**Self-folding power wheelchair for a regional wheelchair service**

**Who needs it**
- A public wheelchair service buys by tender, lends chairs out, repairs them and lends them again.
- Its users live in flats and travel by car. Many of them, and their carers, can't fold a chair by force.

**What it is**
- A four-wheeled power wheelchair for indoors and pavements that folds itself at the press of a button.

**Use**
- Rider up to 120 kg, who may put the whole weight on both armrests when standing up
- Speed on the level: 5 km/h or more, never above 6 km/h
- Ramps of 6° continuously and 10° for short climbs; door thresholds of 15 mm from standstill
- Turns round inside a 1,800 mm circle
- 24 V supply, 400 W of rated drive power, 4 hours' driving on a charge
- Battery lifts out without tools and weighs at most 4 kg

**Size and mass**
- Open: at most 1,150 mm long, 650 wide, 1,000 high
- Folded, controls in place: at most 1,000 × 650 × 500 mm, for a car boot
- At most 50 kg with battery, for a lift by two people

**Folding and safety**
- Folds within 40 seconds
- Can't start to fold with somebody seated
- Holds itself on a slope when power fails; an attendant can release it for pushing
- Splash-proof to IPX4; to be assessed to EN 12184

**Repair**
- Tyres and worn front-wheel parts are changed with hand tools
- The seat cover comes off for washing

**Volume and price**
- 2,000 chairs a year
- Tender price about €2,500; cost at the works up to €1,200, with tooling spread over three years

# The design

## What the laden chair asks of its wheels

I plan for a chair of 41.8 kg. With the rider that is 161.8 kg, or 1,587 N. On 10° the slope takes 1,587 × sin 10° = 276 N, and rolling at 2% takes 32 N. On wheels of 127 mm radius that is 308 × 0.127 / 2 = 19.5 N m each. On 6° it is 12.6 N m. The armrests give the other hard case: 1,177 N about 270 mm ahead of the back's hinge is 318 N m.

## Turning inside 1,800 mm

The two rear wheels drive and steer by their difference in speed, so the front must move sideways. Castors are the usual answer. A 244 mm castor with 50 mm of trail sweeps a radius of 172 mm, and two side by side need 688 mm, over the 650 allowed. A 150 mm castor fits, but with about 670 N on the front axle a 15 mm threshold asks 503 N of push. The drives give 441 N at their peak, and 551 N with the higher current called for below, which would still leave a castor under a tenth to spare.

So the front wheels are omni wheels of 244 mm, which don't swing and ask 367 N at that threshold. Five large barrel rollers alternate with five small ones, whose ends nest in the large ones. Treads are natural rubber on nylon cores, and the pins are 8 mm steel. The chair turns about the middle of its rear axle. The footplate's corner is then the farthest point, at 808 mm.

## Bringing the seat down to the deck

A cross-braced frame that closes sideways leaves the back standing at about 900 mm, against 500 allowed. A telescopic column fails too. The seat's front pivots stand 407 mm high open and about 170 folded, so a column on the floor pan would have 85 mm to grow into 322. That is four stages with hardly any overlap.

Four links do it instead. The front pair is 302 mm long between pivots and the rear pair 272. They swing back and lay the seat into a tray in the deck, while a push rod from the rear links folds the back forward. The links splay outward toward the deck for a wide foot. They are die cast in A380, with ribs inside and reamed bores. They turn on 12 mm shafts through both rails and on 10 mm shoulder bolts, in PTFE-lined bushes.

## One actuator, and never a seat lift

The fold takes 85.2 mm of stroke, so 40 seconds need at least 2.1 mm/s. I choose a bought 24 V actuator with 3 mm/s and 6,000 N: 28 seconds. The rider puts an estimated 1.8 kN on it in the open chair, still to be tested. Three times that in a jolt is 5.4 kN, below the 8 kN at which its screw still locks itself.

Its rod turns on a 16 mm pin of 42CrMo4 between two steel plates. At the 7.2 kN peak the pin sees 3,600 N × 22 mm over 402 mm³, or 197 MPa. The pin sits low behind the front links, which leaves 57 mm of lever in the folded chair. A rider there would ask about 7 kN, above the rating but just under the peak.

Actuator and latches are therefore fed only through a loop of two switch mats under the cushion and a switch at each raised armrest. The fold runs only while its switch is held.

## Driving and holding on a ramp

A hub motor without gears would have to give the 19.5 N m itself. Through 20:1 it is about 1 N m, which a flat 200 W motor gives for short climbs. After losses each wheel has 14 N m rated and 28 peak. At 2,500 rpm the wheel turns at 125 rpm, or 5.98 km/h, and the controller has to hold that limit, downhill too.

A spring-applied 3 N m brake on the fast shaft holds 60 N m at the wheel, against 17.5 N m asked on 10°. It closes when power fails, and a lever releases it. Rollers 190 mm behind the axle stop the chair from tipping back at about 16°.

## A base without a large die

At 2,000 a year and this price, a one-piece cast base would carry a large tool on few chairs. The base is welded from sawn and laser-cut 6061-T6. Its two rails are 25 × 60 × 2.5 mm box tube. Half of 1.3 kN, 235 mm ahead of the rear axle, puts 95 N m on a rail at the rear link's bore. Over 4,680 mm³ that is 20 MPa, and 61 MPa in a jolt of three times the load.

Tools are paid for where shape earns it. Links, horns, arm beams, hubs and rims are die cast. The larger red ABS covers are moulded with 2.5 mm walls and leaning steps, so that they leave the mould.

Each front wheel sits on a short sprung arm. A coil of 4 mm wire gives about 69 N/mm, with two polyurethane buffers inside it.

## A back that folds and still takes a push

Two solenoid bolts, 48 mm from the hinge, lock the open back. The 318 N m from the armrests puts 318 / 0.048 / 2 = 3.3 kN on each, or 45 MPa of shear in 9.7 mm. Hardened bushes take the bearing load. The back's frame is S355, since its hinge, bolts and arm bar lie close together.

The push rod only moves the back. About 5 kg at 250 mm is 12 N m, or 0.45 kN on its 27 mm crank. I size its crank for 1 kN, as the lever shortens on the way.

## Water, wires and the battery

The drive board lies under the tray in a gasketed box whose floor is the belly pan. One sealed plug feeds a harness, which is clipped to the left front link and then under the seat, with a bow at each pivot. The controls' cable runs on through the hollow arm bar.

The pack has 49 cells: 25.2 V × 20 Ah = 504 Wh. Four hours allow 126 W on average, and level driving takes 32 N × 1.66 m/s = 53 W at the wheels.

## Building and mending it

Frames are welded and coated first. Drives, suspension, links with actuator, deck and belly pan follow, then seat, back, arms and wheels. A rear wheel comes off with three screws, and its rim splits on five more to free the tyre. Each omni roller carrier has its own two screws. The seat cover unzips.

## Check against the brief

The motors' higher peak current and the fold's current cap called for below are not in the model yet. Both hold up its release.

- **Open size:** met, 1,015 × 590 × 905 mm.
- **Folded size:** met by geometry, 877 × 590 mm and about 415 high over the controls; to be confirmed on the first chair.
- **Mass:** met, 41.8 kg.
- **Rider of 120 kg, weight on the armrests:** the latch bolts' 45 MPa is little for hardened steel, and each S355 upright sees 159 N m / 1,072 mm³ = 148 of 355 MPa at its hinge bore. The rails' 61 MPa stays under 240, the rod pin's 197 under 650. The cast links, horns and arm beams must still be worked out, with fatigue, before release; the whole chair is to be tested.
- **Speed:** the 5 km/h is met, with 5.98 at the motors' rated speed. The upper limit of 6 has almost no margin, so the controller must be set between the two; to be tested.
- **6° ramp:** met on paper, 12.6 of 14 N m with rolling at 2%; to be tested. **10°:** met for short climbs only, 19.5 of 28 N m; heating to be tested.
- **15 mm threshold:** missed on paper. The rear wheels meet the edge 60 mm ahead of their axle, so they carry 1,587 × 312 / 480 = 1,032 N (lengths from the front axle) and ask 31 of 28 N m each from standstill. The drive board must give each motor 25 A at its peak instead of 20, which makes 28 × 25 / 20 = 35 N m and leaves the speed alone. The climb, and the heat in motors and board, are to be tested. Higher kerbs need a run-up.
- **Turning circle:** met, 1,616 mm.
- **24 V and 400 W:** met, with two motors of 200 W.
- **4 hours' driving:** not shown yet. The open brakes take 22 of the 126 W, so drives and electronics must turn the other 104 W into 53 W at the wheels, at 51%. Their draw on level ground is to be measured.
- **Battery:** met, about 3 kg. It lifts off two magnets.
- **Fold time:** met for the powered part, 28 of 40 s. Armrests and footplate are first raised by hand and the switch is held, so the chair doesn't fold itself at one press; whether the service accepts that is still to be asked.
- **No fold with a rider:** provided for, to be tested. The folding back presses on the mats, so they are bridged after 66 mm of the stroke. From there only the arm switches and the held switch guard the fold. Somebody on the folded chair could be lifted, and a hand under the seat or between the links, which no mat feels, could be crushed at any point. So over the whole stroke the controller must cap the actuator's current just above what the empty chair asks at each point, and back off at more. The cap, and the force it leaves on a hand, are to be measured.
- **Holding without power, release for pushing:** met in torque, 60 against 17.5 N m, with a hand lever on each brake. Grip is to be tested, above all across a wet ramp, where the front wheels slide freely. On 10° the rear tyres then need friction of at least 0.41 (183 of 451 N each); if a wet ramp gives less, they need a softer tread.
- **IPX4 and EN 12184:** to be tested. There is no separate emergency button; the red power key cuts all drives.
- **Hand-tool repairs:** met for tyres and rollers; a small roller is changed together with its carrier, into which its pin is pressed. The front hubs' bearings sit 0.02 mm tight. An estimated 12 MPa on 905 mm², with friction of 0.15, holds each with 1.6 kN, and an M10 threaded bar with sleeves draws with 10 kN at 20 N m. So they need no press either; to be tried on the first hub.
- **Washable seat cover:** met. The back's cover is bonded to its foam and can only be wiped.
- **Volume:** the processes are chosen for 2,000 a year.
- **Price:** not costed. Before release, parts, work and a 6,000th of the tools must be summed against €1,200. Sawn frames, bought drive units and standard tyres serve it; twenty omni rollers work against it.

design.py (build123d, millimetres) builds the pieces and their assembly, and ends with product, the parts list, where each made piece names the folder of its shop programs. Part 1 of 6:

FILE: design.py
"""Self-folding power wheelchair with two driven rear wheels and two omni wheels.

x is forward, y to the left, z up; the origin lies on the floor under the rear axle. "Out" is the distance from the centre plane.
Pieces that stand on a side are drawn as seen from the right: X forward, Y up, Z outward.
"""
import math
from bisect import bisect
from collections import namedtuple
from functools import cache
from itertools import accumulate

from build123d import *


SIDES = (1, -1)  # left, right
WALL = 2.5  # moulded covers
CAST_WALL = 3  # die castings
CORNER, RIB_ROOT = 1.2, 1  # the radii of the mouldings' inside corners, between walls and at ribs
PIN_DRAFT = 0.55
LEAD = 0.5  # the lead-in of bores and shaft ends
GATE_PAD, LENS_GATE_PAD = (8, 2.4), (4.5, 1.5)  # a flat land under each sill, arm cover and lamp lens, at which the gate is cut off

# Axes, as (x, z)
WHEEL_R, OMNI_R = 127, 122
WHEELBASE = 540
TYRE_OUT, OMNI_OUT = 260, 248
FRONT_FOOT, REAR_FOOT = (323, 133), (258, 102)  # lower link pivots
FRONT_HEAD, REAR_HEAD = (195, 407), (163, 357)  # upper link pivots
ROD_EYE = (173, 327)  # the actuator's pin; it stands low behind the front links, so that 57 mm of lever are left when the chair is folded
CRANK_PIN = (193, 376)  # the push rod's pin on the rear links
BACK_HINGE = (42, 510)
BACK_CRANK, BACK_LATCH = (0, -27), (0, -48)  # the push rod's pin and the two latch bolts, from the back hinge in the back's own frame
ARM_HEIGHT = 168  # from the back hinge
SEAT_TILT, BACK_LEAN, ARM_RISE = 6, 18, 7.5
ARM_SWING, ARM_FOLDED = 100, 93  # to the stop, and as the arms lie on the folded chair
FOOT_HINGE = (585, 130)
SWING_PIVOT = (425, 100)
SWING_LENGTH = math.dist(SWING_PIVOT, (WHEELBASE, OMNI_R))
SWING_RISE = math.degrees(math.atan2(OMNI_R - SWING_PIVOT[1], WHEELBASE - SWING_PIVOT[0]))
TIP_ROLLER = (-190, 75)
STROKE, EXTENDED, FOLD = 90, 88, 85.2  # the actuator's stroke, how far it is out under the open seat
MAT_BRIDGE = 66  # the part of the fold after which the actuator's signal switch bridges the seat mats, shortly before the cushions meet
SWING_TRAVEL, FOOT_SWING, STICK_TILT = 7.5, 92, 15

# Frame
RAIL_IN, RAIL_OUT, RAIL_LOW, RAIL_TOP, TUBE_WALL, TUBE_CORNER = 135, 160, 85, 145, 2.5, 3.5
RAIL_MID = (RAIL_IN + RAIL_OUT) / 2
RAIL_REAR, RAIL_NOSE, RAIL_MITRE = 58, 622, 30
CROSS_TUBE = 25
TAIL_TUBE_X, MID_TUBE_X, NOSE_TUBE_X = -57.5, 346, 624
MID_TUBE_LIFT = 8  # the battery leads pass under it
MOTOR_PLATE_T = 8
MOTOR_PLATE = [(-96, 64, 6), (-54, 64, 8), (-30, 72, 20), (98, 85, 5), (98, 145, 5), (40, 180, 40), (-42, 180, 40), (-96, 100, 10)]
MOTOR_PORT, PORT_D = (79, 123), 20  # the motor's plug passes plate and rail here
SHAFT_D, PIN_D = 12, 10
PAN_T, PAN_REAR, PAN_FRONT, PAN_CHAMFER = 2, 110, 545, 0.4
RIVET_NUT = 6, 10  # M4, flush in the tubes that carry both pans
PAN_SCREWS = [(x, s * RAIL_MID) for x in (135, 290, 520) for s in SIDES]

# Controller: the drive board in a closed box, whose floor is the belly pan
BOARD_X, BOARD_ENDS, BOARD_W, BOARD_T, STANDOFF = 196, (-50, 108), 112, 1.6, 6
BOARD_Z = RAIL_LOW - PAN_T + STANDOFF
MOTOR_PLUG, BRAKE_PLUG, HALL_PLUG, PACK_PLUG, HARNESS_PLUG = (-32.4, 32), (-40.5, 8), (-25.5, 8), (94.5, -9), (86, 23)  # on the drive board
BOARD_SCREWS = [(x, s * 51) for x in (-45, 45, 103) for s in SIDES]
BOX_ENDS, BOX_OUT, BOX_RIM, BOX_TOP, BOX_WALL, BOX_DRAFT = (120, 326), 61.5, 87, 115, 2, 1
BOX_SIDE = [(110, 80, 0), (340, 80, 0), (340, BOX_TOP, 0), (269, BOX_TOP, 3), (265.5, 95.3, 2), (250.5, 95.3, 2), (247, BOX_TOP, 3), (137.5, BOX_TOP, 12), (110, 92.5, 0)]  # it dips under the rear links' shaft
BOX_SCREWS, BOX_BOSS = [(x, s * y) for x, y in ((116, 48), (258, 65.5), (312, 65.5)) for s in SIDES], (7.5, 95)
GASKET_W, GASKET_T = 6, 3  # drawn free; the box's feet leave it 2
SEAL_T, SEAL_H, SEAL_LAP, SEAL_Z = 3, 13, 3, 93
MOTOR_CABLE, HALL_CABLE, BRAKE_CABLE, PACK_CABLE, PACK_PITCH, HALL_OUT = 5.5, 2.5, 4, 4.5, 8, 18
REAR_SEAL = [(s * y, d) for y, d in ((MOTOR_PLUG[1], MOTOR_CABLE), (HALL_OUT, HALL_CABLE), (BRAKE_PLUG[1], BRAKE_CABLE)) for s in SIDES]  # holes, as (y, d)
FRONT_SEAL = [(PACK_PLUG[1] + s * PACK_PITCH / 2, PACK_CABLE) for s in SIDES]
HEADER, HEADER_NECK, HEADER_TOP, HARNESS_Z = (16, 46), (12, 40), 123, 128  # the harness's socket stands on the board and passes the roof
MOTOR_COUPLING, BRAKE_COUPLING = (82, 79, 15, 42), (60, 74, 9, 36)  # in the cables, under the deck: x, out, diameter, length

# Deck
DECK_TOP, FRONT_TOP, DECK_LOW, DECK_SEAM, TRAY_FLOOR = 192, 185, 92.5, 257, 95
DECK_PARTING = DECK_LOW - 0.3
DECK_SIDE = [(-121, 60, 0), (655, 60, 0), (620, FRONT_TOP, 76), (335, FRONT_TOP, 600), (150, DECK_TOP, 900), (-98, DECK_TOP, 92)]
DECK_PLAN = [(60, [(-140, 204, 0), (85, 204, 50), (150, 176, 70), (392, 176, 40), (432, 204, 30), (680, 204, 0)]),
             (173, [(-140, 202, 0), (84, 202, 50), (149, 174, 70), (393, 174, 40), (433, 202, 30), (680, 202, 0)]),
             (195, [(-140, 190, 0), (60, 190, 50), (140, 152, 70), (400, 152, 40), (450, 188, 30), (680, 188, 0)])]
TRAY_PLAN = [(TRAY_FLOOR, [(-150, 121, 0), (-84, 80, 0), (-30, 80, 40), (160, 123, 60), (322, 123, 6)]), (200, [(-150, 116, 0), (-36, 110, 0), (-30, 110, 20), (150, 127, 60), (328, 127, 6)])]  # a facet opens it at the tail
TAIL_HUMP = [(-84, 80, 0), (-36, 80, 0), (-41, 138, 14), (-80, 138, 14)]
TAIL_LIP, TAIL_WALL_X, TAIL_RIBS, TAIL_ARCH = 106, -72.2, (-74, 0, 74), 36  # under the hump's lip stands a ribbed wall with two arches
BOARD_HUMP = [(90, 80, 0), (345, 80, 0), (345, 158, 0), (272, 152, 30), (232, 126, 30), (137, 119, 25)]
HUMP_OUT = 67
NOSE_X, NOSE_OUT, NOSE_BEVEL = 577, 119, 10
NOSE_LEDGE = (579.2, 200, 179)  # the raised footplate lies against it: its brow's x, width and height
SKIRT_TOP = 155  # over the sills
DECK_SKIRT = [(-160, 40, 0), (700, 40, 0), (700, 105, 0), (606, 105, 0), (600, 156, 6), (580, 171, 10), (500, 171, 10), (486, 128, 6), (412, 128, 3), (407, SKIRT_TOP, 20),
              (103, SKIRT_TOP, 20), (99, 112, 0), (67.5, 112, 0), (64, 179, 25), (-64, 179, 25), (-68, 98, 0), (-160, 98, 0)]
NOSE_WINDOWS = [[(560, 80, 0), (606, 80, 0), (600, 157, 4), (560, 157, 0)], [(590, 80, 0), (640.5, 80, 0), (637.5, 112, 0), (590, 112, 0)]]  # for the footplate's barrel and the nose tube
LINK_SLOT_X = 172
DECK_POSTS = [(x, s * RAIL_MID) for x in (173, 220, 385, 548) for s in SIDES]  # the folded seat rests over the first pair
TAIL_POSTS = [(TAIL_TUBE_X, s * 45) for s in SIDES]
POST_D, PILOT_D = 8, 3.3  # bosses for 4.2 mm thread-forming screws
SILL_X, SILL_Z, SILL_SIZE, SILL_DEPTH, SILL_SCREW = 254, 121, (304, 66), 26, 122
SEAM_X, SEAM_SCREWS, SEAM_OUT = 263, (159.5, 167), 174.2

BATTERY_X, BATTERY_SIZE, BATTERY_FLOOR = 447, (164, 198), 14
LID_SIZE, LID_HEIGHT, STRAP_SPAN, STRAP_X = (180, 214), 5.5, 124, -10
LID_SCREWS, LID_BOSS, LID_LEDGE = [*[(a * 75.5, b * 50) for a in SIDES for b in SIDES], (0, 92.5), (0, -92.5)], 10, 3  # from below, up channels in the case's wall; the boss's length and its ledge's thickness
LID_GASKET_T, LID_GAP = 2, 1.4  # foam, drawn free, and the room that the bosses leave it
STRAP_CAP = (4.3, 16, 1.2)
CELL_PITCH, PACK_Y = 19, -15
CHARGE_AT, BLADE_AT = (68, 0), (-30, 76)
MAGNETS, MAGNET, STRIKE = [(s * 50, -10) for s in SIDES], (16, 12), (20, 2)  # they hold the battery down

# Rear drive; the numbers along the axle are "out"
MOTOR_IN = RAIL_OUT + MOTOR_PLATE_T
MOTOR_R, MOTOR_FLANGE, MOTOR_OUT, DRUM_R = 49, 208, 214, 60
STATOR_D, STATOR_AT, STATOR_STACK, ROTOR_BORE = 85, 190, 13, 51  # frameless motor 85 x 13
STATOR_SEAT = STATOR_D + 0.06
MOTOR_SEAT, WAVE_SPRING, MOTOR_LEADS = 171, 1.4, 179  # the seat of the inner bearing 6000, its spring, and the cables' hole
MOTOR_BEARING = MOTOR_SEAT + WAVE_SPRING
LEADS_D, GROMMET, GROMMET_GRIP, LEAD_HEIGHTS = 12, (8, 16, 3), 0.3, (2, -3)  # that hole; its plug's length, flange and flange's thickness; the squeeze on each cable, and their heights in it
MOTOR_SCREW_R, DRUM_SCREW_R, BRAKE_SCREW_R = 44.7, 54.5, 33
MOTOR_SCREW_ANGLES, DRUM_SCREW_ANGLES, BRAKE_SCREW_ANGLES = (45, 135, 225, 315), range(30, 360, 60), (90, 210, 330)
FENDER_SCREW_ANGLES = (0, 60, 120, 180)
BRAKE_D, BRAKE_LENGTH, LEVER_OUT, LEVER_SWING = 76, 38, 118, 8
BRAKE_PILOT = 22  # it passes the motor plate and centres the brake in the motor housing
SHAFT_ENDS, SHAFT_FLAT, FLAT_LENGTH = (140, 238), 4, 14
DRUM_SHOULDER, DRUM_OUT, HUB_FACE, RATIO = 248, 262, 272, 20
RIM_IN, RIM_LIP, RIM_OUT, RIM_SEAT_R, RIM_R = 236, 286, 292, 76, 83  # 6 inch rim
SPOKE = [(26, 10.5), (46, 19.5), (75, 14.5)]  # middle line of one of a pair
SPOKE_W, CAP_R, CAP_SEAT, CAP_T, WHEEL_SCREW_R = 3.6, 26.5, 279, 3, 16
RING_SCREW_R, RING_T = 70.5, 8  # the loose flange that holds the tyre on
VALVE_ANGLE, VALVE_R, VALVE_D, VALVE_OUT, VALVE_HOLE = 36, 58, 7, 282, 8.5  # between two pairs of spokes
BEAD_SEAT = (76.2, 76.8)  # the rim bed's radius at its two ends; both beads grip it
TREAD_BLOCKS, TREAD_DEPTH = 24, 4.5
REAR_FENDER = [(50, 205.5, 0), (106, 205.5, 3), (109, 208, 3), (139, 208, 20), (143, 260, 0)]
FRONT_FENDER = [(10.5, 189.5, 0), (29, 189.5, 3), (31, 206, 1), (92, 206, 3), (95, 208, 3), (129, 208, 28), (133, 262, 0)]
REAR_FENDER_ARC, FRONT_FENDER_ARC = 106, 77  # to each side of the middle
FENDER_CHEEK = [(78, -26, 20), (112, 26, 25)]  # the front fender's inner wall sweeps down past the axle
FENDER_MARKS = 80, (-5, 45, 135, 185), (5.5, 9)

# Omni wheel
ROLLERS = 5
BIG_AXIS, BIG_HALF, BIG_RIBS, BIG_PIN, PIN_MITRE = 88, 35, 9, (8, 40), 35
BIG_CORE_R, BIG_CORE_END, BIG_CORE_HALF, BIG_CORE_RIBS, BIG_HUB_HALF = 27.2, 26.8, 33.5, 10, 12  # its radius in the middle and at the ends
ROLLER_BUSH, ROLLER_WASHER, ROLLER_FLOAT = (8, 10, 10, 15), (8.4, 16, 1.6), 0.3  # the bush's bore, seat, length and flange; ISO 7089; the end float to each side
ROLLER_LAND = BIG_HUB_HALF + 1 + ROLLER_WASHER[2] + ROLLER_FLOAT  # the carrier's thrust face, from the roller's middle
SMALL_AXIS, SMALL_HALF, SMALL_RIBS, SMALL_CORE_R, SMALL_PIN = 101.5, 32, 9, 7.5, (8, 76)
SMALL_BORE = SMALL_PIN[0] + 0.2
GROOVE_W, GROOVE_DEPTH = 2.6, 2.6
CARRIER_HALF, CARRIER_SCREW_R, TANG_SCREW_R, TANG_END, TANG_HALF = 7, 68, 58.5, 54, 5.3
TANG_ROOT, TANG_FILLET, SLOT_MOUTH = 71.6, 3, 62  # the tang blends into the carrier's bridge, and lies in a slot of the hub
STAR = [(58, -11, 14), (66.5, -5.6, 12), (74, -5, 4.5), (74, 5, 4.5), (66.5, 5.6, 12), (58, 11, 14)]  # one point of hub and cover
HUB_BACK, HUB_SEATS, HUB_FRONT, HUB_BORE = -15, (-20, 5), 14, 31.98  # two bearings 6002 in an N7 seat
HUB_TOP, HUB_GROOVE, HUB_CLIP = 18, (33.7, 1.3), (1.2, 3.2, 5.4, 6.6)  # circlip DIN 472 32: thickness, width, lugs and gap
HUB_SPACER = HUB_SEATS[1] - HUB_SEATS[0] - 9
COVER_STAR, COVER_R, COVER_TOP, COVER_BEAD = 16, 50, 32, 1.8
COVER_NOTCH, COVER_NOTCH_DEPTH = [(21, 3.5, 1), (27, 8.5, 1), (58, 10, 0)], 6.5  # one toward each screw

SWING_BAR, BRACKET_T, SWING_PLAY = (30, 24), 4, 0.5  # the play lies beside each bush's collar
SWING_IN = RAIL_OUT + BRACKET_T + SWING_PLAY + 1
SWING_OUT = SWING_IN + SWING_BAR[1]
FORK_OUT = SWING_OUT + 1 + SWING_PLAY + BRACKET_T
SWING_STOP, STOP_PLAY, SPRING_AT, SPRING_LENGTH, SPRING_D, SPRING_WIRE = 38, 5, 70, 40, 25, 4
SPRING_FREE, SPRING_COILS, SPRING_SEAT_T, STUB_PIN = 42.5, 4, 8, (4, 30, 0.8)
SPRING_TOP = SWING_BAR[0] / 2 + SPRING_LENGTH
BUFFER = 14, 19.5  # two stand face to face inside each spring; they share the rider's load, damp it, and take 3 g before the stop bolt does
FENDER_SCREW = 21
BRACKET_LEG = [(-17, -16, 8), (52, -16, 8), (84, 26, 4), (84, SPRING_TOP, 0), (54, SPRING_TOP, 0), (22, 16, 10), (-17, 16, 8)]

# Anti-tip
TIP_TUBE, TIP_FRONT, TIP_REAR, TIP_SCREWS, TIP_CROSS = (30, 25), -54, -152, (-64, -86), -136
TIP_OUT = MOTOR_IN + TIP_TUBE[0] / 2
ROLLER_D, ROLLER_W = 50, 22
TIP_PAD, TIP_PAD_W, TIP_PAD_GROOVES = [(-151, 0, 0), (-76, 0, 0), (-76.2, 2.5, 0), (-124, 9, 30), (-150.5, 6, 2)], 24, range(-146, -115, 5)  # the attendant treads here to tip the chair

# Footplate, from its hinge
FOOTPLATE = [(0, 114, 0), (56, 114, 8), (62, 150, 18), (216, 150, 48)]
FOOT_TOP, FOOT_LOW, BARREL_R, FOOT_WALL, FOOT_EDGE = 4, -20, 24, 3, 12
FOOT_RIBS, FOOT_STAR = (40, 85, 130, 175), (130, 92)  # six ribs meet at the star, which is cored
FOOT_FACET = (211, -1.5, 50, 140)  # for the fingers, on the front edge: x, z, slope and width
FOOT_TREAD, FOOT_TREAD_T = [(76, 134, 10), (201, 134, 34)], 0.6  # a grained field
FRICTION_SLEEVE = (12.3, 20, 21)  # rubber, drawn at its free length; the gap squeezes it by an eighth

# Pedestal; outlines as (x, z, radius), faces as (z, out, radius)
REAR_LINK = [(251.3, 87.3, 10.8), (272.5, 95.3, 10.8), (235, 195, 200), (203, 285, 200), (183, 345, 30), (175, 378, 15), (141, 368, 15), (158, 332, 40), (182, 272, 200), (212, 192, 200)]
REAR_CHEEK = [(248, 120, 4), (272, 116, 4), (291, 152, 10), (279, 192, 60), (246, 272, 14), (214, 289, 10), (193, 346, 4), (170, 340, 4), (190, 272, 50), (220, 192, 50)]
FRONT_LINK = [(319.7, 117.3, 10.8), (338.6, 129.7, 10.8), (299, 195, 200), (263, 272, 200), (240, 322, 150), (226, 376, 30), (206, 432, 17), (171, 417, 17), (197, 366, 20), (201, 322, 80), (224, 272, 200), (270, 192, 200)]
LINK_FACE = [(60, 120, 0), (172, 120, 120), (272, 93, 150), (332, 67.4, 70), (450, 67.4, 0)]
LINK_BACK = [(60, 90, 0), (172, 90, 120), (272, 65, 150), (328, 42.3, 70), (450, 42.3, 0)]
CHEEK_T, CHEEK_GAP = 3.5, 1
HEAD_IN, HEAD_OUT, JOGGLE, JOGGLE_TOP, JOGGLE_IN, LINK_HUB_OUT = 80.6, 93.4, 356, 382, 47, 133.2  # 0.6 of play beside each collar at the seat, 0.8 at the rails
REAR_RIBS = [((243, 107), (267, 116)), ((232, 138), (254, 146)), ((220, 168), (243, 175)), ((208, 199), (232, 206)), ((197, 229), (220, 236)), ((186, 259), (210, 265)), ((176, 287), (200, 293)), ((165, 314), (191, 319))]
FRONT_RIBS = [((307, 134), (328, 148)), ((288, 164), (309, 180)), ((268, 196), (291, 210)), ((248, 230), (275, 243)), ((229, 263), (259, 276)), ((212, 296), (246, 306)), ((201, 330), (238, 334))]
FRONT_NECK = [[(219.5, 337, 3), (232, 337, 3), (225.5, 361.8, 2), (219.5, 361.8, 2)], [(202.6, 356.8, 1.5), (216.2, 356.8, 1.5), (216.2, 361.8, 1.5), (202, 361.8, 1.5)], [(205.6, 332.3, 1.5), (216.2, 333.5, 1.5), (216.2, 337.6, 1.5), (204.8, 337.4, 1.5)]]  # pockets round the rod plate's boss
JOGGLE_POCKETS = [[(201.4, 365, 2.5), (210.9, 365, 2.5), (206.8, 377.7, 2.5), (195.8, 377.7, 2.5)], [(214.1, 365, 2.5), (224.5, 365, 2.5), (221, 377.7, 2.5), (209.9, 377.7, 2.5)]]
CRANK_SCREW, CRANK_T = (174, 331), 3
CRANK_HALF = LINK_BACK[-1][1] - CRANK_T
ROD_PLATE_SCREW = (209, 347)
ROD_PLATE_DOWEL, ROD_PLATE_IN, ROD_PLATE_T, ROD_PLATE_BOSS = (220, 300), 24, 6, 15  # a plate on two bosses of each front link carries the rod pin
ROD_PLATE_OUT, ROD_DOWEL = ROD_PLATE_IN + ROD_PLATE_T, (8, 24, 1.5)  # a heavy roll pin, ISO 8752
LINK_PIN_D, ROD_SLEEVE, ROD_EYE_D = 16, (16.2, 20, 13.7), 26  # rod pin and crank pin, the sleeves that centre the actuator on the first, and the eyes on both
P_CLIP, CLIP_REACH, CLIP_TAB, CLIP_BOSS = (12, 14.4, 10), 12, 1.6, 8  # lined clips for the harness: bore, outside and width; from screw to loop
LINK_CLIPS = [(289, 187.5, 82, 29), (253, 253, 65, 27), (224, 316, 42, 18)]  # on bosses in the left front link, as (x, z, out, lean)
PLATE_IN, PLATE_T = 69, 10  # the seat brackets
WIDE_HEAD = (22, 4)  # of the front pivot bolts

# Seat, in its own frame about the upper front pivot
SEAT_TUBE, SEAT_LOW = (25, 30, 3, 1), 21  # width, height, wall, corner
SEAT_TOP = SEAT_LOW + SEAT_TUBE[1]
SEAT_BAR = [(-164, 35), (-152, SEAT_LOW), (-116, SEAT_LOW), (-116, SEAT_TOP), (-164, SEAT_TOP)]  # bevelled for the tail cover
SEAT_BAR_X, SEAT_FRONT_X, SEAT_FRONT_OUT, SEAT_FRONT_BEVEL = -140, 262.5, 140, 58  # the front bar's ends slope up behind the trims
OUTRIGGER_X, OUTRIGGER_OUT, OUTRIGGER_BEVEL = (-78, 150), 163, 25
REST, REST_OUT = (20, 3), 144  # the rubber feet on which the folded seat lies
CUSHION_LIFT, CLOTH = 3.5, 1  # both cushions lie on hook-and-loop tape of this height, in covers of this thickness
SEAT_MAT, SEAT_MAT_X, MAT_HOLE = (130, 260), (-12.5, 152), (70, -28)  # two switch mats lie under the whole cushion, as high as its tapes
SEAT_BRACKET = [(-53, -63, 13), (-21, -59, 13), (-19, -26, 14), (17, -14, 16), (22, 18, 10), (22, 50.5, 5), (-63, 50.5, 5), (-63, 18, 20)]
BRACKET_WINDOWS = [[(-58, 20, 2), (-52, -26, 2), (-44, 20, 2)], [(-47, -30, 2), (-27, -30, 2), (-39, 12, 2)], [(-34, 20, 2), (-23, -18, 2), (-16, 20, 2)]]
BRACKET_SCREWS = (-50, 9)
ACTUATOR_PIN, ACTUATOR_EYE, LUG_T = (244, 12), 20, 5
ACTUATOR_MOTOR, MOTOR_AXIS = (36, 80), (-30.5, 1.5)  # diameter and length, and its place beside the tube
HORN = [(-166.5, 27, 18), (-117, 27, 12), (-112, 56, 10), (-114, 76, 12), (-108, 92, 8), (-110, 108, 8), (-126, 134, 14), (-154, 135, 14), (-180, 102, 16)]
HORN_POCKETS = [[(-173, 103, 2), (-134, 76, 2), (-116.8, 78, 1), (-113.5, 92, 2), (-113.5, 107, 2), (-128, 130.5, 3), (-152, 131.5, 3)], [(-167.5, 53, 2), (-145, 53, 2), (-143.5, 66, 2), (-137, 73.5, 2), (-174.5, 99.5, 2)],
                [(-147.5, 30, 1.2), (-132.5, 30, 1.2), (-136.5, 41, 6), (-129.5, 49, 2), (-129.5, 62, 1.5), (-140, 64, 1.5), (-141.8, 49.5, 1), (-151.5, 49.5, 1), (-151.5, 46.2, 1), (-144, 42, 5)], [(-164.8, 37, 0.8), (-162, 44.2, 4), (-156.5, 46.2, 1), (-156.5, 49.5, 1), (-167.5, 49.5, 1.5)],
                [(-125, 48, 1.5), (-117, 46, 1.5), (-115.7, 57, 1.5), (-116.4, 65, 1), (-125, 65, 1.5)]]  # on the inner face
HORN_IN, HORN_W, HORN_RECESS, BACK_STOP = 87.2, 18.4, (18, 1.5), (19, -24)
HORN_SCREWS, HORN_SCREW_Z, HORN_DOWEL = (-154, -126), 38, (8.4, 12, 19)  # a hollow dowel round each screw takes the back's moment
DOWEL_PLAY = 0.8  # the horn's front seat is a slot toward the rear one, this much longer than wide
LATCH_D, LATCH_BODY, LATCH_THREAD, LATCH_STROKE, LATCH_TAPER = 9.7, (30, 28), 20, 12, 1.5  # a solenoid bolt is screwed into each horn
LATCH_PLUNGER, LATCH_KNOB = (13, 10, 3), (12, 5)  # diameter, length and front wall; the knob that draws it by hand
LATCH_BUSH, LATCH_COLLAR, COLLAR_SEAT = (10, 15, 12), (18, 3), 18.5  # DIN 172, pressed into the upright; its collar lies flush in a counterbore, and the horn covers it
HORN_OUT, LATCH_NOSE = HORN_IN + HORN_W, HORN_W - 0.4
SEAT_PAN_T = 3
PAN_TOP = SEAT_TOP + SEAT_PAN_T
SEAT_PAN = [(-103, 0, 0), (-103, 146, 6), (-91, 156, 4), (-91, 176, 3), (-73, 184, 6), (-32, 184, 3), (-32, 197, 3), (-10, 199, 20), (275, 199, 8)]  # its edges reach into the trims and carry them
ROD_NOTCH = (-80, 12)  # in the pan, for the push rod
RAIL_CLIP_X, HARNESS_CLAMP, CABLE_CLAMP = -20, 9.5, 5  # the harness's clip under the left rail, and the bores of the adhesive clamps
PAN_CLAMPS = [(0, 16), (150, -26), (-74, -28), (30, -28), (115, -35)]  # under the pan: two for the actuator's cable, two for the mats' lead and their bridge, and one for the bridge alone
HARNESS_CLAMPS = [(-82, 26), (-138, -14), (-109.5, 56.5), (-109.5, -56.5)]  # under the pan, on the seat bar and on each rail
SEAT_PAN_SCREWS = [(x, s * 56.5) for x in (-85, 60, 225) for s in SIDES]
CUSHION = [(-86, 14, 10), (-104, 40, 20), (-104, 150, 28), (-50, 192, 60), (284, 192, 55)]
CUSHION_WAIST, CUSHION_SEAM, CUSHION_TOP, CUSHION_SLOPE = 16.5, 51.5, 56.5, 3  # the zip, and the top panel's seam and crown above the front pivot; both rise toward the knees
CUSHION_EDGE, CUSHION_PANEL, ZIP = 14, 11, (5, 1.3)  # the width of the rounded edges, how far in the top panel begins, and the zip's height and thickness
TAPE_W, SEAT_TAPE, BACK_TAPE = 20, (300, 90, 142), (260, 215, 45)  # length, middle and out
TRIM_IN, TRIM_OUT = 141, 205
TRIM_SIDE = [(-175, 62, 0), (-10, 46, 60), (292, 45, 3), (262, 71, 6), (8, 72, 30), (-36, 86, 30), (-175, 101, 0)]
TRIM_PLAN = [(-175, 100, 0), (360, 100, 0), (360, TRIM_OUT, 0), (-52, TRIM_OUT, 20), (-126, 171, 20), (-175, 125, 0)]
TRIM_SKIRT, SKIRT_OUT = [(-96, 25, 6), (20, 27, 100), (225, 47, 0), (225, 58, 0), (-98, 66, 2)], 190
TRIM_RIBS, TRIM_RIB, TRIM_LIP, TRIM_LOW_LIP = range(-25, 246, 30), 1.8, 11, 23  # ribs under the ledge, which stand on the seat pan, and how far in its two lips reach
TRIM_SCREW_OUT, TRIM_NOTCH = 162, (16, 44.5)  # the notch under the front screw: width, top
FRONT_TRIM = [(281, 37), (292, 50), (284, PAN_TOP + WALL), (257, PAN_TOP + WALL), (257, PAN_TOP), (283, PAN_TOP), (288.5, 49.7), (279, 38.6)]
FRONT_TRIM_SPAN, FRONT_TRIM_SCREWS = (38, 182), (70, 150)
LAMP_SIZE, LAMP_Z, LAMP_BOARD = (72, 31), 74.5, (56, 18)
TAIL_COVER = [(96, -195, 44), (66, -188, 43), (38, -174, 42), (14, -153, 40.5), (-6, -124, 38), (-20, -92, 35), (-27, -66, 31)]  # height, rear end, half width
TAIL_GRIP = 5.5  # from its screw's head to the seat bar

# Back, in its own frame about its hinge; rows are (up, half width, rim, depth behind the frame, fullness)
BACK_ROWS = [(-30, 126, -24, 47, 4), (10, 139, -9, 54, 3.7), (60, 157, 14, 62, 3.4), (100, 175, 27, 65, 3.6), (135, 193, 29, 61, 4.8), (168, 200, 29, 53, 6.5), (196, 196, 29, 45, 4.8),
             (225, 179, 29, 39, 3.1), (270, 164, 26, 32, 2.7), (325, 148, 20, 22, 2.7), (404, 130, 12, 9, 3)]
BACK_CROWN = 38
WAVE = [(0, 117), (34, 122), (66, 138), (110, 150), (155, 158), (179, 168), (166, 174), (115, 168), (70, 160), (32, 146), (0, 143)]
BACK_NOTCH, BACK_MID_NOTCH = (84.5, 110, 17), (47, -10)
UPRIGHT, UPRIGHT_IN, UPRIGHT_SPAN = (25, 12), 75, (BACK_LATCH[1] - 13, 312)
UPRIGHT_TIP = 16  # above its heel it tapers to this depth, and backs the board up to the shell's top bosses
UPRIGHT_FACE, UPRIGHT_FACED = HORN_IN - 1.2, 36  # milled after welding, 0.2 clear of the bush's collar, up to this height
BACK_TIE_Z, BACK_LUG_IN, BACK_LUG_T, PUSH_ROD_T = 44, 5, 10, 8
ARM_BAR_D, ARM_BAR_BORE, ARM_JOURNAL, ARM_BAR_OUT, ARM_THREAD = 25, 15, 22, 222.5, (1.5, 7)  # the pod's cable runs through this tube
ARM_BAR_PORT = (-19, 12)  # where the cable enters it, and the hole
UPRIGHT_HEEL = [(-12.5, 196, 10), (-24, 178, 10), (-24, 160, 10), (-12.5, 151, 4)]  # behind the arm bar
BACK_BOARD_T, BACK_BOARD = 2, [(58, 0, 0), (58, 132, 15), (112, 170, 20), (212, 166, 40), (375, 114, 35), (375, 0, 0)]
BACK_BOARD_SCREWS, SHELL_POSTS, LOW_POST_Z = (85, UPRIGHT_SPAN[1] - 12), [(z, s * y) for z, y in ((250, 112), (325, 80)) for s in SIDES], 31
BACK_PAD, BACK_PAD_T = [(56, 0, 0), (56, 140, 22), (112, 178, 30), (212, 175, 60), (392, 120, 45), (408, 52, 180)], 28
BACK_BOLSTERS = [(175, 0, 130, 76), *[(up, s * out, length, w) for up, out, length, w in ((315, 66, 90, 62), (160, 88, 140, 84)) for s in SIDES]]
STOP_PLATE, STOP_SLOT, THRUST_WASHER = (31, 8), (16.5, 27.5), (55.5, 62, 0.5)  # two lugs of each arm run in its slots
STOP_LUG, STOP_LUG_ARC, STOP_R = (17, 25, 28.3), 42, 22  # a lug's inner face, corners and crown
ARM_MAGNET, ARM_SWITCH = (4, 3), (10, 20, 5)  # they tell that an arm is up
CABLE_CLAMPS = (-38, -19, 19, 38)  # across the back tie
BELT_W, BELT_BOLT_Z, WAVE_LAMP_Z, SWITCH_AT = 40, 43, 140, (-146, -62)

# Arms, about their pivot
ARM = [(-36, -36, 35), (390, -33, 7), (336, 34, 12), (-36, 36, 35)]
ARM_HUB, ARM_FACE, ARM_SPLIT, ARM_CROWN, ARM_TOE = 201, 204, 217, 233, 3.4
ARM_SCREWS, ARM_END_SCREW, ARM_GATE_X = [(85, -4), (210, -4), (316, 20), (360, -18)], (-28, -3), 5
ARM_RECESS = (328, 0, 8, 22)  # in the inner face: along, up, width, height
STEM, STEM_Z, STEM_SPAN, SADDLES, DOG_POINT, STEM_STEP = 10, -4, (240, 413), (272, 342), (3.5, 2.5), 12  # a square bar with three settings
BEAM_RIBS, BEAM_RIB_OUT, POD_CRADLES, POD_CABLE_Z = [STEM_Z + s * 7 for s in SIDES], 228, (383, 390, 397), 12
POD_OUT, POD_COUPLING = 232, (122, 14, 9, 36)  # in the right arm: along, up, diameter, length
POD_ROWS = [(349, 25, 19, 24, 36), (366, 27, -1, 24, 41), (392, 29, -28, 24, 43), (414, 30, -26, 25, 44), (440, 30, -18, 27, 45), (464, 30, -6, 35, 58), (492, 29, 11, 53, 79), (516, 28, 32, 70, 96), (530, 26, 50, 78, 98)]  # along, half width, bottom, seam, top
POD_DECK, POD_KNEE, POD_SLOPE = 39, 457, 39
PLINTH, PLINTH_TOP = [(360, 18.5, 6), (405, 25, 60), (454.5, 25, 24)], POD_DECK + 1.2  # raised round keys and joystick
STICK_X, KNOB_Z, KEYS_X, KEYS = 429, 66, 381, [(-13, -7), (-13, 7), (0, -9), (0, 9), (14, -9)]
POD_BOARD, POD_BOARD_Z, POD_BOARD_SCREWS, STICK_EAR = (42, 42), 31, [(-6.5, 0), (14, 11), (7, -17)], 19
KNOB_WAIST, KEY_TRAVEL, KEY_SWITCH = 6, 0.6, 2.2  # a tact switch KMR2 is 1.9 high, stands 2 on its solder and closes 0.25 lower
KEY_MAT, KEY_WELL, KEY_WEB, KEY_BEAD = (42, 34), 11, 0.5, (0.8, 0.7)  # the bead's width and squeeze
POD_GAP, POD_SQUEEZE, POD_GROMMET = 1.6, 0.45, (3.9, 7.2, 12)  # the gasket in the seam, and the cable's sleeve
POD_SCREWS = [(407.5, 0), (468, 0)]
POD_PANEL, POD_PANEL_T = (440, 512, 36), 1.2  # raised under the nose: from, to, width


# ---------------------------------------------------------------- places

def tan(angle):
    return math.tan(math.radians(angle))


def polar(r, angle):
    return r * math.cos(math.radians(angle)), r * math.sin(math.radians(angle))


def frame(at, rise=0):
    """A frame in the centre plane at (x, z), turned nose up."""
    return Pos(at[0], 0, at[1]) * Rot(0, -rise, 0)


def side(s, x=0, out=0, z=0):
    """Z outward on side s, Y up."""
    return Location(Plane((x, s * out, z), (-s, 0, 0), (0, s, 0)))


def aim(at, along):
    """A screw's place: its head bears at that point and its shank points along."""
    return Location(Plane(at, z_dir=-Vector(along)))


def within(place, at):
    """The point (x, z) of the chair in that frame."""
    p = (place.inverse() * Pos(at[0], 0, at[1])).position
    return p.X, p.Z


def spot(place, x=0, y=0, z=0):
    return [round(v, 3) for v in (place * Pos(x, y, z)).position]


def way(place, x=0, y=0, z=1):
    return [round(v, 6) for v in (place * Pos(x, y, z)).position - place.position]


FLAT = Location(Plane.XZ)  # lays a side view into the chair, Z to the right
SEAT = frame(FRONT_HEAD, SEAT_TILT)
BACK = frame(BACK_HINGE, BACK_LEAN)
ARMS = BACK * Pos(0, 0, ARM_HEIGHT) * Rot(0, BACK_LEAN - ARM_RISE, 0)
POD = ARMS * Pos(0, -POD_OUT, 0)
SWING = frame(SWING_PIVOT, SWING_RISE)
FOOT = frame(FOOT_HINGE)
BATTERY = Pos(BATTERY_X, 0, RAIL_LOW)
UP, DOWN = (0, 0, 1), (0, 0, -1)


# ---------------------------------------------------------------- outlines and plain bodies

def both(half):
    """A plan that is symmetric about X, from its left half listed toward +X."""
    return [(x, -y, r) for x, y, r in half if y] + [(x, y, r) for x, y, r in reversed(half) if y]


def oblong(w, h, r, x=0, y=0):
    return [(x - w / 2, y - h / 2, r), (x + w / 2, y - h / 2, r), (x + w / 2, y + h / 2, r), (x - w / 2, y + h / 2, r)]


def turn(points, angle):
    c, s = polar(1, angle)
    return [(x * c - y * s, x * s + y * c, r) for x, y, r in points]


def corners(points, inset=0.0, closed=True):
    """Each corner (x, y, radius) of a counter-clockwise outline, moved in by inset, as one point or the three of its arc."""
    out, count = [], len(points)
    for k, (x, y, r) in enumerate(points):
        here = Vector(x, y)
        before, after = (here - Vector(*points[k - 1][:2])).normalized(), (Vector(*points[(k + 1) % count][:2]) - here).normalized()
        if not closed:
            before, after = after if k == 0 else before, before if k == count - 1 else after
        bend = math.atan2(before.cross(after).Z, before.dot(after))
        inward = Vector(-before.Y - after.Y, before.X + after.X).normalized()
        here += inward * (inset / math.cos(bend / 2))
        if r and abs(bend) > 1e-3:
            r = max(r - math.copysign(1, bend) * inset, 0.4)
            leg = r * math.tan(abs(bend) / 2)
            out.append([here - before * leg, here + inward * math.copysign(r / math.cos(bend / 2) - r, bend), here + after * leg])
        else:
            out.append([here])
    return out


def joined(spots):
    arcs = [[Edge.make_three_point_arc(*c)] if len(c) == 3 else [] for c in spots]
    return Wire([e for k, arc in enumerate(arcs) for e in (*arc, Edge.make_line(spots[k][-1], spots[(k + 1) % len(spots)][0]))])


def outline(points, inset=0.0):
    return joined(corners(points, inset))


def sketch(points, inset=0.0, at=Plane.XY):
    return at * Face(outline(points, inset))

def prism(points, z0, z1, draft=0.0, inset=0.0, at=Plane.XY):
    """The outline from z0 to z1; it narrows toward z1 by the draft."""
    if not draft:
        return Solid.extrude(sketch(points, inset, at.offset(z0)), at.z_dir * (z1 - z0))
    return Solid.make_loft([at.offset(z0) * outline(points, inset), at.offset(z1) * outline(points, inset + abs(z1 - z0) * tan(draft))], ruled=True)


def across(points, half, inset=0.0):
    """A side view (x, z), drawn out to both sides."""
    return prism(points, -half, half, inset=inset, at=Plane.XZ)


def stack(levels, inset=0.0, ruled=True):
    return Solid.make_loft([Plane.XY.offset(z) * outline(points, inset) for z, points in levels], ruled=ruled)


def dome(points, z0, z1, edge, wall=0.0, toe=0.0, past=1.0, inset=0.0, slope=0.0):
    """A cushion shape on the outline, from z0 to its flat crown at z1, rounded over the width edge. With wall: the room inside it, which reaches past its rim. toe tilts it about Y, slope only its crown."""
    s, levels = math.copysign(1, z1 - z0), []
    start = 8
    for k in range(7):
        c, h = polar(1, start + (84 - start) * k / 6)
        c0, h0 = polar(1, start)
        rise = (h - h0) / (polar(1, 84)[1] - h0)
        normal = Vector(abs(z1 - z0) * c, edge * h).normalized() if k or past else Vector(1, 0)
        lift = wall if k == 6 else wall * normal.Y if k else past * bool(wall)
        levels.append((edge * (c0 - c) + wall * normal.X, z0 + (z1 - z0) * rise - s * lift, tan(toe + slope * rise)))
    return Solid.make_loft([Plane((0, 0, z), (1, 0, tilt), (-tilt, 0, 1)) * outline(points, inset + step) for step, z, tilt in levels])


def block(x0, x1, y0, y1, z0, z1):
    return Solid.make_box(abs(x1 - x0), abs(y1 - y0), abs(z1 - z0), Plane((min(x0, x1), min(y0, y1), min(z0, z1))))


def post(d, z0, z1, x=0, y=0, draft=0.0, at=Plane.XY):
    """A round post along Z; it narrows toward z1 by the draft."""
    base = Plane(at.from_local_coords((x, y, z0)), at.x_dir, at.z_dir * math.copysign(1, z1 - z0))
    return Solid.make_cone(d / 2, d / 2 - abs(z1 - z0) * tan(draft), abs(z1 - z0), base) if draft else Solid.make_cylinder(d / 2, abs(z1 - z0), base)


def profile(points):
    """A half section (r, z) or (r, z, radius) in the XZ plane, to revolve about Z."""
    return sketch([(*p, 0)[:3] for p in points], at=Plane.XZ)


def turned(points):
    return Solid.revolve(profile(points), 360, Axis.Z)


def ring(bore, d, z0, z1, lead=0.0):
    r, o = bore / 2, d / 2
    return turned([(r, z0), (o - lead, z0), (o, z0 + lead), (o, z1 - lead), (o - lead, z1), (r, z1)] if lead else [(r, z0), (o, z0), (o, z1), (r, z1)])


def pilot(d, z0, z1, x=0, y=0):
    """A cored hole from its mouth at z0; it measures d halfway down."""
    return post(d + abs(z1 - z0) * tan(PIN_DRAFT), z0, z1, x, y, PIN_DRAFT)


def gate_pad(x, y, rim, size=GATE_PAD):
    """The land for an edge gate on the wall whose foot is at y; it stands on the plane of the rim."""
    (wide, high), z = size, rim.from_local_coords((x, 0, 0)).Z
    return prism(oblong(wide, 2, 0.5, x, y + 0.9), z - 1, z + high, 1).split(rim)


def cut(*tools):
    add(list(tools), mode=Mode.SUBTRACT)


def keep(tool):
    add(tool, mode=Mode.INTERSECT)


def softened(body, where, r=CORNER, least=75):
    """A moulding's body or the room inside it, with those edges rounded that turn by the least angle or more and whose middles meet the test."""
    faces = {}
    for face in body.faces():
        for edge in face.edges():
            faces.setdefault(edge, []).append(face)
    sharp = lambda edge, a, b: a.normal_at(edge @ 0.5).get_angle(b.normal_at(edge @ 0.5)) > least
    return body.solid().fillet(r, [edge for edge, pair in faces.items() if len(pair) == 2 and where(edge @ 0.5) and sharp(edge, *pair)])


def flipped(piece, about=Plane.XY):
    with BuildPart() as part:
        add(piece)
        mirror(about=about, mode=Mode.REPLACE)
    return part.part


# ---------------------------------------------------------------- holes

PITCH = {3: 0.5, 4: 0.7, 5: 0.8, 6: 1, 8: 1.25, 20: 1.5}
TAP_DRILL = {3: 2.5, 4: 3.3, 5: 4.2, 6: 5, 8: 6.8, 20: 18.5}
Bore = namedtuple("Bore", "at along d depth kind lead", defaults=("drill", 0))  # kind: drill, ream, tap (through), blind (tapped), seat (blind, reamed), flat (blind, flat floor) or sink (a lead-in only)


def reamed(at, along, d, depth, kind="ream"):
    return Bore(at, along, d, depth, kind, LEAD)


def sink(at, along, d):
    """The lead-in at the far end of a bore."""
    return Bore(at, along, d, LEAD + 0.5, "sink", LEAD)


def bore_depth(b):
    """How deep the drill's full diameter goes."""
    return b.depth + (3 * PITCH[b.d] if b.kind == "blind" else 0)


def bored(b):
    r = b.d / 2
    if b.kind == "blind":
        core = TAP_DRILL[b.d] / 2
        shape = [(0, -0.5), (r, -0.5), (r, b.depth), (core, b.depth), (core, bore_depth(b)), (0, bore_depth(b) + core / tan(59))]
    else:
        shape = [(0, -0.5), (r, -0.5), (r, b.depth), (0, b.depth + (r / tan(59) if b.kind in ("drill", "seat") else 0))]
    if b.lead:
        shape[1:2] = [(r + b.lead + 0.5, -0.5), (r, b.lead)]
    return Plane(b.at, z_dir=b.along) * turned(shape)


def drill(bores):
    cut(*map(bored, bores))


def threads(bores):
    return [{"male": False, "d": b.d, "pitch": PITCH[b.d], "from": list(b.at), "to": list(Vector(b.at) + Vector(b.along) * b.depth)} for b in bores if b.kind in ("tap", "blind")]


def mirrored(bores, axis=2):
    flip = lambda v: tuple(-c if k == axis else c for k, c in enumerate(v))
    return [b._replace(at=flip(b.at), along=flip(b.along)) for b in bores]


# ---------------------------------------------------------------- sculpted bodies

def arch(x, half, rim, top, n, count):
    """Half of a full ellipse across X, closed along its rim; n is its fullness. Its flanks lean in by the draft."""
    high = top - rim
    lean = min(tan(3) * abs(high), 0.6 * half)
    turns = [k * math.pi / 400 for k in range(401)]
    rise = [abs(math.sin(t)) ** (2 / n) if 0 < k < 400 else 0 for k, t in enumerate(turns)]
    fine = [Vector(x, (half - lean * r) * math.copysign(abs(math.cos(t)) ** (2 / n), math.cos(t)), rim + high * r) for t, r in zip(turns, rise)]
    run = [0, *accumulate(math.hypot((b.Y - a.Y) / half, (b.Z - a.Z) / high) for a, b in zip(fine, fine[1:]))]
    spots = [(bisect(run, s := run[-1] * k / count) - 1, s) for k in range(1, count)]
    points = [fine[0], *(fine[i] + (fine[i + 1] - fine[i]) * ((s - run[i]) / (run[i + 1] - run[i])) for i, s in spots), fine[-1]]
    ways = [Vector(0, -lean, w * high) * (run[-1] / count) for w in (1, -1)]
    return Wire([Edge.make_spline(points, ways, parameters=list(range(count + 1)), scale=False), Edge.make_line(points[-1], points[0])])


def even(rows, count):
    """Rows at even steps, on curves that pass through the given ones and never overshoot them."""
    steps = [math.hypot(b[0] - a[0], max(abs(v - u) for u, v in zip(a[1:4], b[1:4]))) for a, b in zip(rows, rows[1:])]
    rates = [[(v - u) / h for u, v in zip(a, b)] for a, b, h in zip(rows, rows[1:], steps)]
    slopes = [rates[0], *([2 * p * q / (p + q) if p * q > 0 else 0 for p, q in zip(a, b)] for a, b in zip(rates, rates[1:])), rates[-1]]
    out = []
    for i in range(count):
        s, k = i * sum(steps) / (count - 1), 0
        while k < len(steps) - 1 and s > steps[k]:
            s, k = s - steps[k], k + 1
        t, h = s / steps[k], steps[k]
        out.append([(1 + 2 * t) * (1 - t) ** 2 * a + t * (1 - t) ** 2 * h * p + t * t * (3 - 2 * t) * b + t * t * (t - 1) * h * q for a, b, p, q in zip(rows[k], rows[k + 1], slopes[k], slopes[k + 1])])
    return out


def hull(rows, wall=0.0, count=24, points=16):
    """A smooth half body along X through rows (x, half width, rim, top, fullness). With wall: the room inside it, which reaches 1 past the rim."""
    rows = even(rows, count)
    near = [(rows[max(k - 1, 0)], rows[min(k + 1, count - 1)]) for k in range(count)]
    steep = lambda a, b, i: min(math.hypot(1, (b[i] - a[i]) / (b[0] - a[0])), 2.5)
    s = math.copysign(1, rows[count // 2][3] - rows[count // 2][2])
    return Solid.make_loft([arch(x, half - wall * steep(a, b, 1), rim - s * bool(wall), top - s * wall * steep(a, b, 3), n, points) for (x, half, rim, top, n), (a, b) in zip(rows, near)])


# ---------------------------------------------------------------- sawn lengths and cut plates unless they say so

def length(section, x0, x1, bores=()):
    """A length of rod (d,), bar (w, h), box tube (w, h, wall, corner) or bevelled bar [corners] along X, with its holes."""
    with BuildPart() as part:
        with BuildSketch(Plane.YZ.offset(x0)):
            if isinstance(section, list):
                Polygon(*section, align=None)
            elif len(section) == 4:
                w, h, wall, corner = section
                RectangleRounded(w, h, corner)
                add(sketch(oblong(w - 2 * wall, h - 2 * wall, max(corner - wall, 0))), mode=Mode.SUBTRACT)
            elif len(section) == 2:
                Rectangle(*section)
            else:
                Circle(section[0] / 2)
        extrude(amount=x1 - x0)
        if bores:
            drill(bores)
    return part.part


def plate(face, t, bores=()):
    with BuildPart() as part:
        extrude(face, t, dir=UP)
        if bores:
            drill(bores)
    return part.part


def pierced(points, holes=()):
    """A flat outline with round holes (x, y, d)."""
    return Face(outline(points), [Wire.make_circle(d / 2, Plane((x, y, 0))) for x, y, d in holes])


def through(x, z, d, width, kind="drill"):
    """A hole across a length, from its right side."""
    return Bore((x, -width / 2, z), (0, 1, 0), d, width + 1, kind)


def eased(x, z, d, width, kind="ream"):
    """A hole across a length, with a lead-in at each end."""
    return [through(x, z, d, width, kind)._replace(lead=LEAD), sink((x, width / 2, z), (0, -1, 0), d)]


def topped(x, d, height, depth=None, y=0, up=1):
    """A hole from above, or from below with up=-1; through one wall, unless a depth is given."""
    return Bore((x, y, up * height / 2), (0, 0, -up), d, depth or TUBE_WALL + 1)


RAIL = (RAIL_OUT - RAIL_IN, RAIL_TOP - RAIL_LOW, TUBE_WALL, TUBE_CORNER)
RAIL_Z = (RAIL_LOW + RAIL_TOP) / 2
SWING_STOP_AT = spot(SWING, SWING_STOP)[::2]
RAIL_BORES = ([b for x, z in (FRONT_FOOT, REAR_FOOT, FOOT_HINGE) for b in eased(x, z - RAIL_Z, SHAFT_D + 0.1, RAIL[0], "drill")] + [through(x, z - RAIL_Z, PIN_D + 0.2, RAIL[0]) for x, z in (SWING_PIVOT, SWING_STOP_AT)]
              + [Bore((SILL_X + k * SILL_SCREW, s * RAIL[0] / 2, SILL_Z - RAIL_Z), (0, -s, 0), d, TUBE_WALL + 1) for k in SIDES for s, d in ((-1, 4.5), (1, 10))] + [through(MOTOR_PORT[0], MOTOR_PORT[1] - RAIL_Z, PORT_D, RAIL[0])]
              + [b for x, y in DECK_POSTS if y > 0 for b in (topped(x, 4.5, RAIL[1]), topped(x, 10, RAIL[1], up=-1))] + [topped(x, RIVET_NUT[0], RAIL[1], up=-1) for x, y in PAN_SCREWS if y > 0])


def make_right_rail():
    with BuildPart() as part:
        add(length(RAIL, RAIL_REAR, RAIL_NOSE + 20, RAIL_BORES))
        split(bisect_by=Plane((RAIL_NOSE, 0, 0), z_dir=(1, 0, tan(RAIL_MITRE))), keep=Keep.BOTTOM)
    return part.part


def make_left_rail():
    return flipped(make_right_rail(), Plane.XZ)


SQUARE = (CROSS_TUBE, CROSS_TUBE, TUBE_WALL, TUBE_CORNER)
BAR_Z = (SEAT_LOW + SEAT_TOP) / 2
SEAT_RAIL_OUT, FRONT_BAR_REAR = PLATE_IN - SEAT_TUBE[0] / 2, SEAT_FRONT_X - SEAT_TUBE[0] / 2
SWITCH_SCREW = (SWITCH_AT[0] + 15, SWITCH_AT[1])
UPRIGHT_OUT = UPRIGHT_IN + UPRIGHT[1] / 2
seat_hole = lambda x, d: topped(x, d, SEAT_TUBE[1], SEAT_TUBE[2] + 1)
DOWEL_SEAT = HORN_DOWEL[2] / 2 + 0.5
BEVEL = [Vector(x, 0, z) for x, z in SEAT_BAR[:2]]
TAIL_SCREW = Plane((BEVEL[0] + BEVEL[1]) / 2, (0, 1, 0), (BEVEL[1] - BEVEL[0]).cross(Vector(0, -1, 0)))  # in the middle of the seat bar's bevel
LENGTHS = {  # section, from, to, holes
    "tail_tube": (SQUARE, -RAIL_OUT, RAIL_OUT, [b for _, y in TAIL_POSTS for b in (topped(y, 4.5, CROSS_TUBE), topped(y, 10, CROSS_TUBE, up=-1))]),
    "cross_tube": (SQUARE, -RAIL_IN, RAIL_IN, [topped(0, 6, CROSS_TUBE, up=-1)]),  # it vents the weld
    "swing_arm": (SWING_BAR[::-1], -14, SWING_LENGTH + 28, [*eased(0, 0, 12, SWING_BAR[1]), through(SWING_STOP, -STOP_PLAY / 2, PIN_D + STOP_PLAY, SWING_BAR[1]), *eased(SWING_LENGTH, 0, 14, SWING_BAR[1]), topped(SWING_LENGTH, STUB_PIN[0], SWING_BAR[0], SWING_BAR[0] + 1),
                                                            *[through(SWING_LENGTH + s * FENDER_SCREW, 0, 5, SWING_BAR[1], "tap") for s in SIDES], Bore((SPRING_AT, 0, SWING_BAR[0] / 2), DOWN, 8, 12, "blind")]),
    "tip_arm": ((*TIP_TUBE, TUBE_WALL, TUBE_CORNER), TIP_REAR, TIP_FRONT, [*[through(x, 0, 6.6, TIP_TUBE[0]) for x in TIP_SCREWS], through(TIP_CROSS, 0, 5.5, TIP_TUBE[0])]),
    "seat_rail": (SEAT_TUBE, SEAT_BAR[2][0], FRONT_BAR_REAR, [*[through(x, 0, 12.2, SEAT_TUBE[0]) for x in BRACKET_SCREWS], *[seat_hole(x, RIVET_NUT[0]) for x, y in SEAT_PAN_SCREWS if y > 0],
                                                                                topped(RAIL_CLIP_X, PILOT_D, SEAT_TUBE[1], SEAT_TUBE[2] + 1, up=-1)]),
    "seat_front_bar": (SEAT_TUBE, -SEAT_FRONT_OUT, SEAT_FRONT_OUT, [seat_hole(s * y, PILOT_D) for y in FRONT_TRIM_SCREWS for s in SIDES]),
    "outrigger": (SEAT_TUBE, PLATE_IN, OUTRIGGER_OUT, [seat_hole(TRIM_SCREW_OUT, PILOT_D)]),
    "seat_bar": ([(SEAT_BAR_X - x, z - BAR_Z) for x, z in SEAT_BAR[::-1]], -HORN_IN, HORN_IN,
                 [*[b for x in HORN_SCREWS for s in SIDES for mouth in [((s * HORN_IN, SEAT_BAR_X - x, HORN_SCREW_Z - BAR_Z), (-s, 0, 0))] for b in (reamed(*mouth, HORN_DOWEL[1], DOWEL_SEAT, "seat"), Bore(*mouth, 8, 29, "blind"))],
                  Bore((0, SEAT_BAR_X - TAIL_SCREW.origin.X, TAIL_SCREW.origin.Z - BAR_Z), (0, TAIL_SCREW.z_dir.X, -TAIL_SCREW.z_dir.Z), 4, 12, "blind"),
                  topped(SWITCH_SCREW[1], 4, SEAT_TUBE[1], 11, SEAT_BAR_X - SWITCH_SCREW[0])._replace(kind="blind")]),
    "back_tie": (UPRIGHT, -UPRIGHT_IN, UPRIGHT_IN, []),
    "pod_stem": ((STEM, STEM), *STEM_SPAN, [topped(POD_SCREWS[0][0], 3.9, STEM, STEM + 1), *[topped(SADDLES[1] - k * STEM_STEP, DOG_POINT[0] + 0.1, STEM, DOG_POINT[1] + 0.5, up=-1) for k in range(3)]]),
}


def make_tail_tube():
    return length(*LENGTHS["tail_tube"])


def make_cross_tube():
    return length(*LENGTHS["cross_tube"])


def make_swing_arm():
    return length(*LENGTHS["swing_arm"])


def make_tip_arm():
    return length(*LENGTHS["tip_arm"])


def make_seat_rail():
    return length(*LENGTHS["seat_rail"])


def make_seat_front_bar():
    section, start, end, bores = LENGTHS["seat_front_bar"]
    with BuildPart() as part:
        add(length(section, start - 30, end + 30, bores))
        for s in SIDES:
            split(bisect_by=Plane((s * end, 0, 0), z_dir=(s, 0, -tan(SEAT_FRONT_BEVEL))), keep=Keep.BOTTOM)
    return part.part


def make_outrigger():
    section, start, end, bores = LENGTHS["outrigger"]
    with BuildPart() as part:
        add(length(section, start, end + 10, bores))
        split(bisect_by=Plane((end, 0, 0), z_dir=(1, 0, -tan(OUTRIGGER_BEVEL))), keep=Keep.BOTTOM)
    return part.part


def make_seat_bar():
    return length(*LENGTHS["seat_bar"])


def make_back_tie():
    return length(*LENGTHS["back_tie"])


def make_pod_stem():
    return length(*LENGTHS["pod_stem"])


def arc_slot(radii, middle, sweep):
    """A slot round the origin, with radial ends."""
    with BuildSketch() as slot:
        with BuildLine():
            inner, outer = (CenterArc((0, 0), r, middle - sweep / 2, sweep) for r in radii)
            for end in (0, 1):
                Line(inner @ end, outer @ end)
        make_face()
        fillet(slot.vertices(), 1)
    return slot.face().outer_wire()


def eyes(points, r):
    """The outline that wraps circles of radius r at these points, listed counter-clockwise."""
    return outline([(*p, 0.4) for p in points], 0.4 - r) if len(points) > 2 else Wire([Edge.make_line(*points)]).offset_2d(r)


def circle(x, y, d):
    return Wire.make_circle(d / 2, Plane((x, y, 0)))


def upright_face():
    """Its notch takes the arm bar, which closes it once it is welded in."""
    half, (low, top) = UPRIGHT[0] / 2, UPRIGHT_SPAN
    with BuildSketch() as flat:
        add(sketch([(-half, low, half - 0.5), (half, low, half - 0.5), (half, top, 2), (half - UPRIGHT_TIP, top, 2), *UPRIGHT_HEEL]))
        with Locations((0, ARM_HEIGHT)):
            Circle(ARM_BAR_D / 2 + 0.15, mode=Mode.SUBTRACT)
            Rectangle(UPRIGHT[0], 16, align=(Align.MIN, Align.CENTER), mode=Mode.SUBTRACT)
    return flat.face()


def seal_span(holes):
    """The width and the middle of a cable seal."""
    ys = [y for y, _ in holes]
    return max(ys) - min(ys) + 18, (max(ys) + min(ys)) / 2


def seal_face(holes):
    """A slit from each hole to the lower edge lets the cable in; the slits are shut, and not drawn"""
    wide, middle = seal_span(holes)
    return pierced(oblong(wide, SEAL_H, 1, middle, SEAL_H / 2), [(y, SEAL_Z - BOX_RIM, d) for y, d in holes])


def about_axle(r, angle):
    x, y = polar(r, angle)
    return x, y + WHEEL_R


BOX_PLAN = oblong(BOX_ENDS[1] - BOX_ENDS[0], 2 * BOX_OUT, 8, sum(BOX_ENDS) / 2)
TRIM_SCREWS = [(x, s * TRIM_SCREW_OUT) for s in SIDES for x in OUTRIGGER_X] + [(SEAT_FRONT_X, s * y) for s in SIDES for y in FRONT_TRIM_SCREWS]
PUSH_ROD = math.dist(CRANK_PIN, spot(BACK, BACK_CRANK[0], 0, BACK_CRANK[1])[::2])
STOP_ANGLE = ARM_RISE - BACK_LEAN  # the middle of a stop lug's arc, in the back's frame
down_from = lambda p, t, d, kind: Bore((*p, t), DOWN, d, t + 1, kind)
pin_hole = lambda p, t, d: [reamed((*p, t), DOWN, d, t + 1), sink((*p, 0), UP, d)]
edgewise = lambda z, s, *hole: Bore((s * UPRIGHT[0] / 2, z, UPRIGHT[1] / 2), (-s, 0, 0), *hole)
PLATES = {  # outline, thickness, machined holes
    "motor_plate": (pierced(MOTOR_PLATE, [(0, WHEEL_R, BRAKE_PILOT + 1), (*MOTOR_PORT, PORT_D)]), MOTOR_PLATE_T,
                    [*[down_from(about_axle(MOTOR_SCREW_R, a), MOTOR_PLATE_T, 5.5, "drill") for a in MOTOR_SCREW_ANGLES], *[down_from(about_axle(BRAKE_SCREW_R, a), MOTOR_PLATE_T, 4, "tap") for a in BRAKE_SCREW_ANGLES], *[down_from((x, TIP_ROLLER[1]), MOTOR_PLATE_T, 6, "tap") for x in TIP_SCREWS]]),
    "bracket_leg": (pierced(BRACKET_LEG, [(0, 0, PIN_D + 0.25), (SWING_STOP, 0, PIN_D + 0.25)]), BRACKET_T, []),
    "spring_seat": (pierced(oblong(30, FORK_OUT - RAIL_OUT, 1, -1)), SPRING_SEAT_T, [down_from((0, 0), SPRING_SEAT_T, 8, "tap")]),
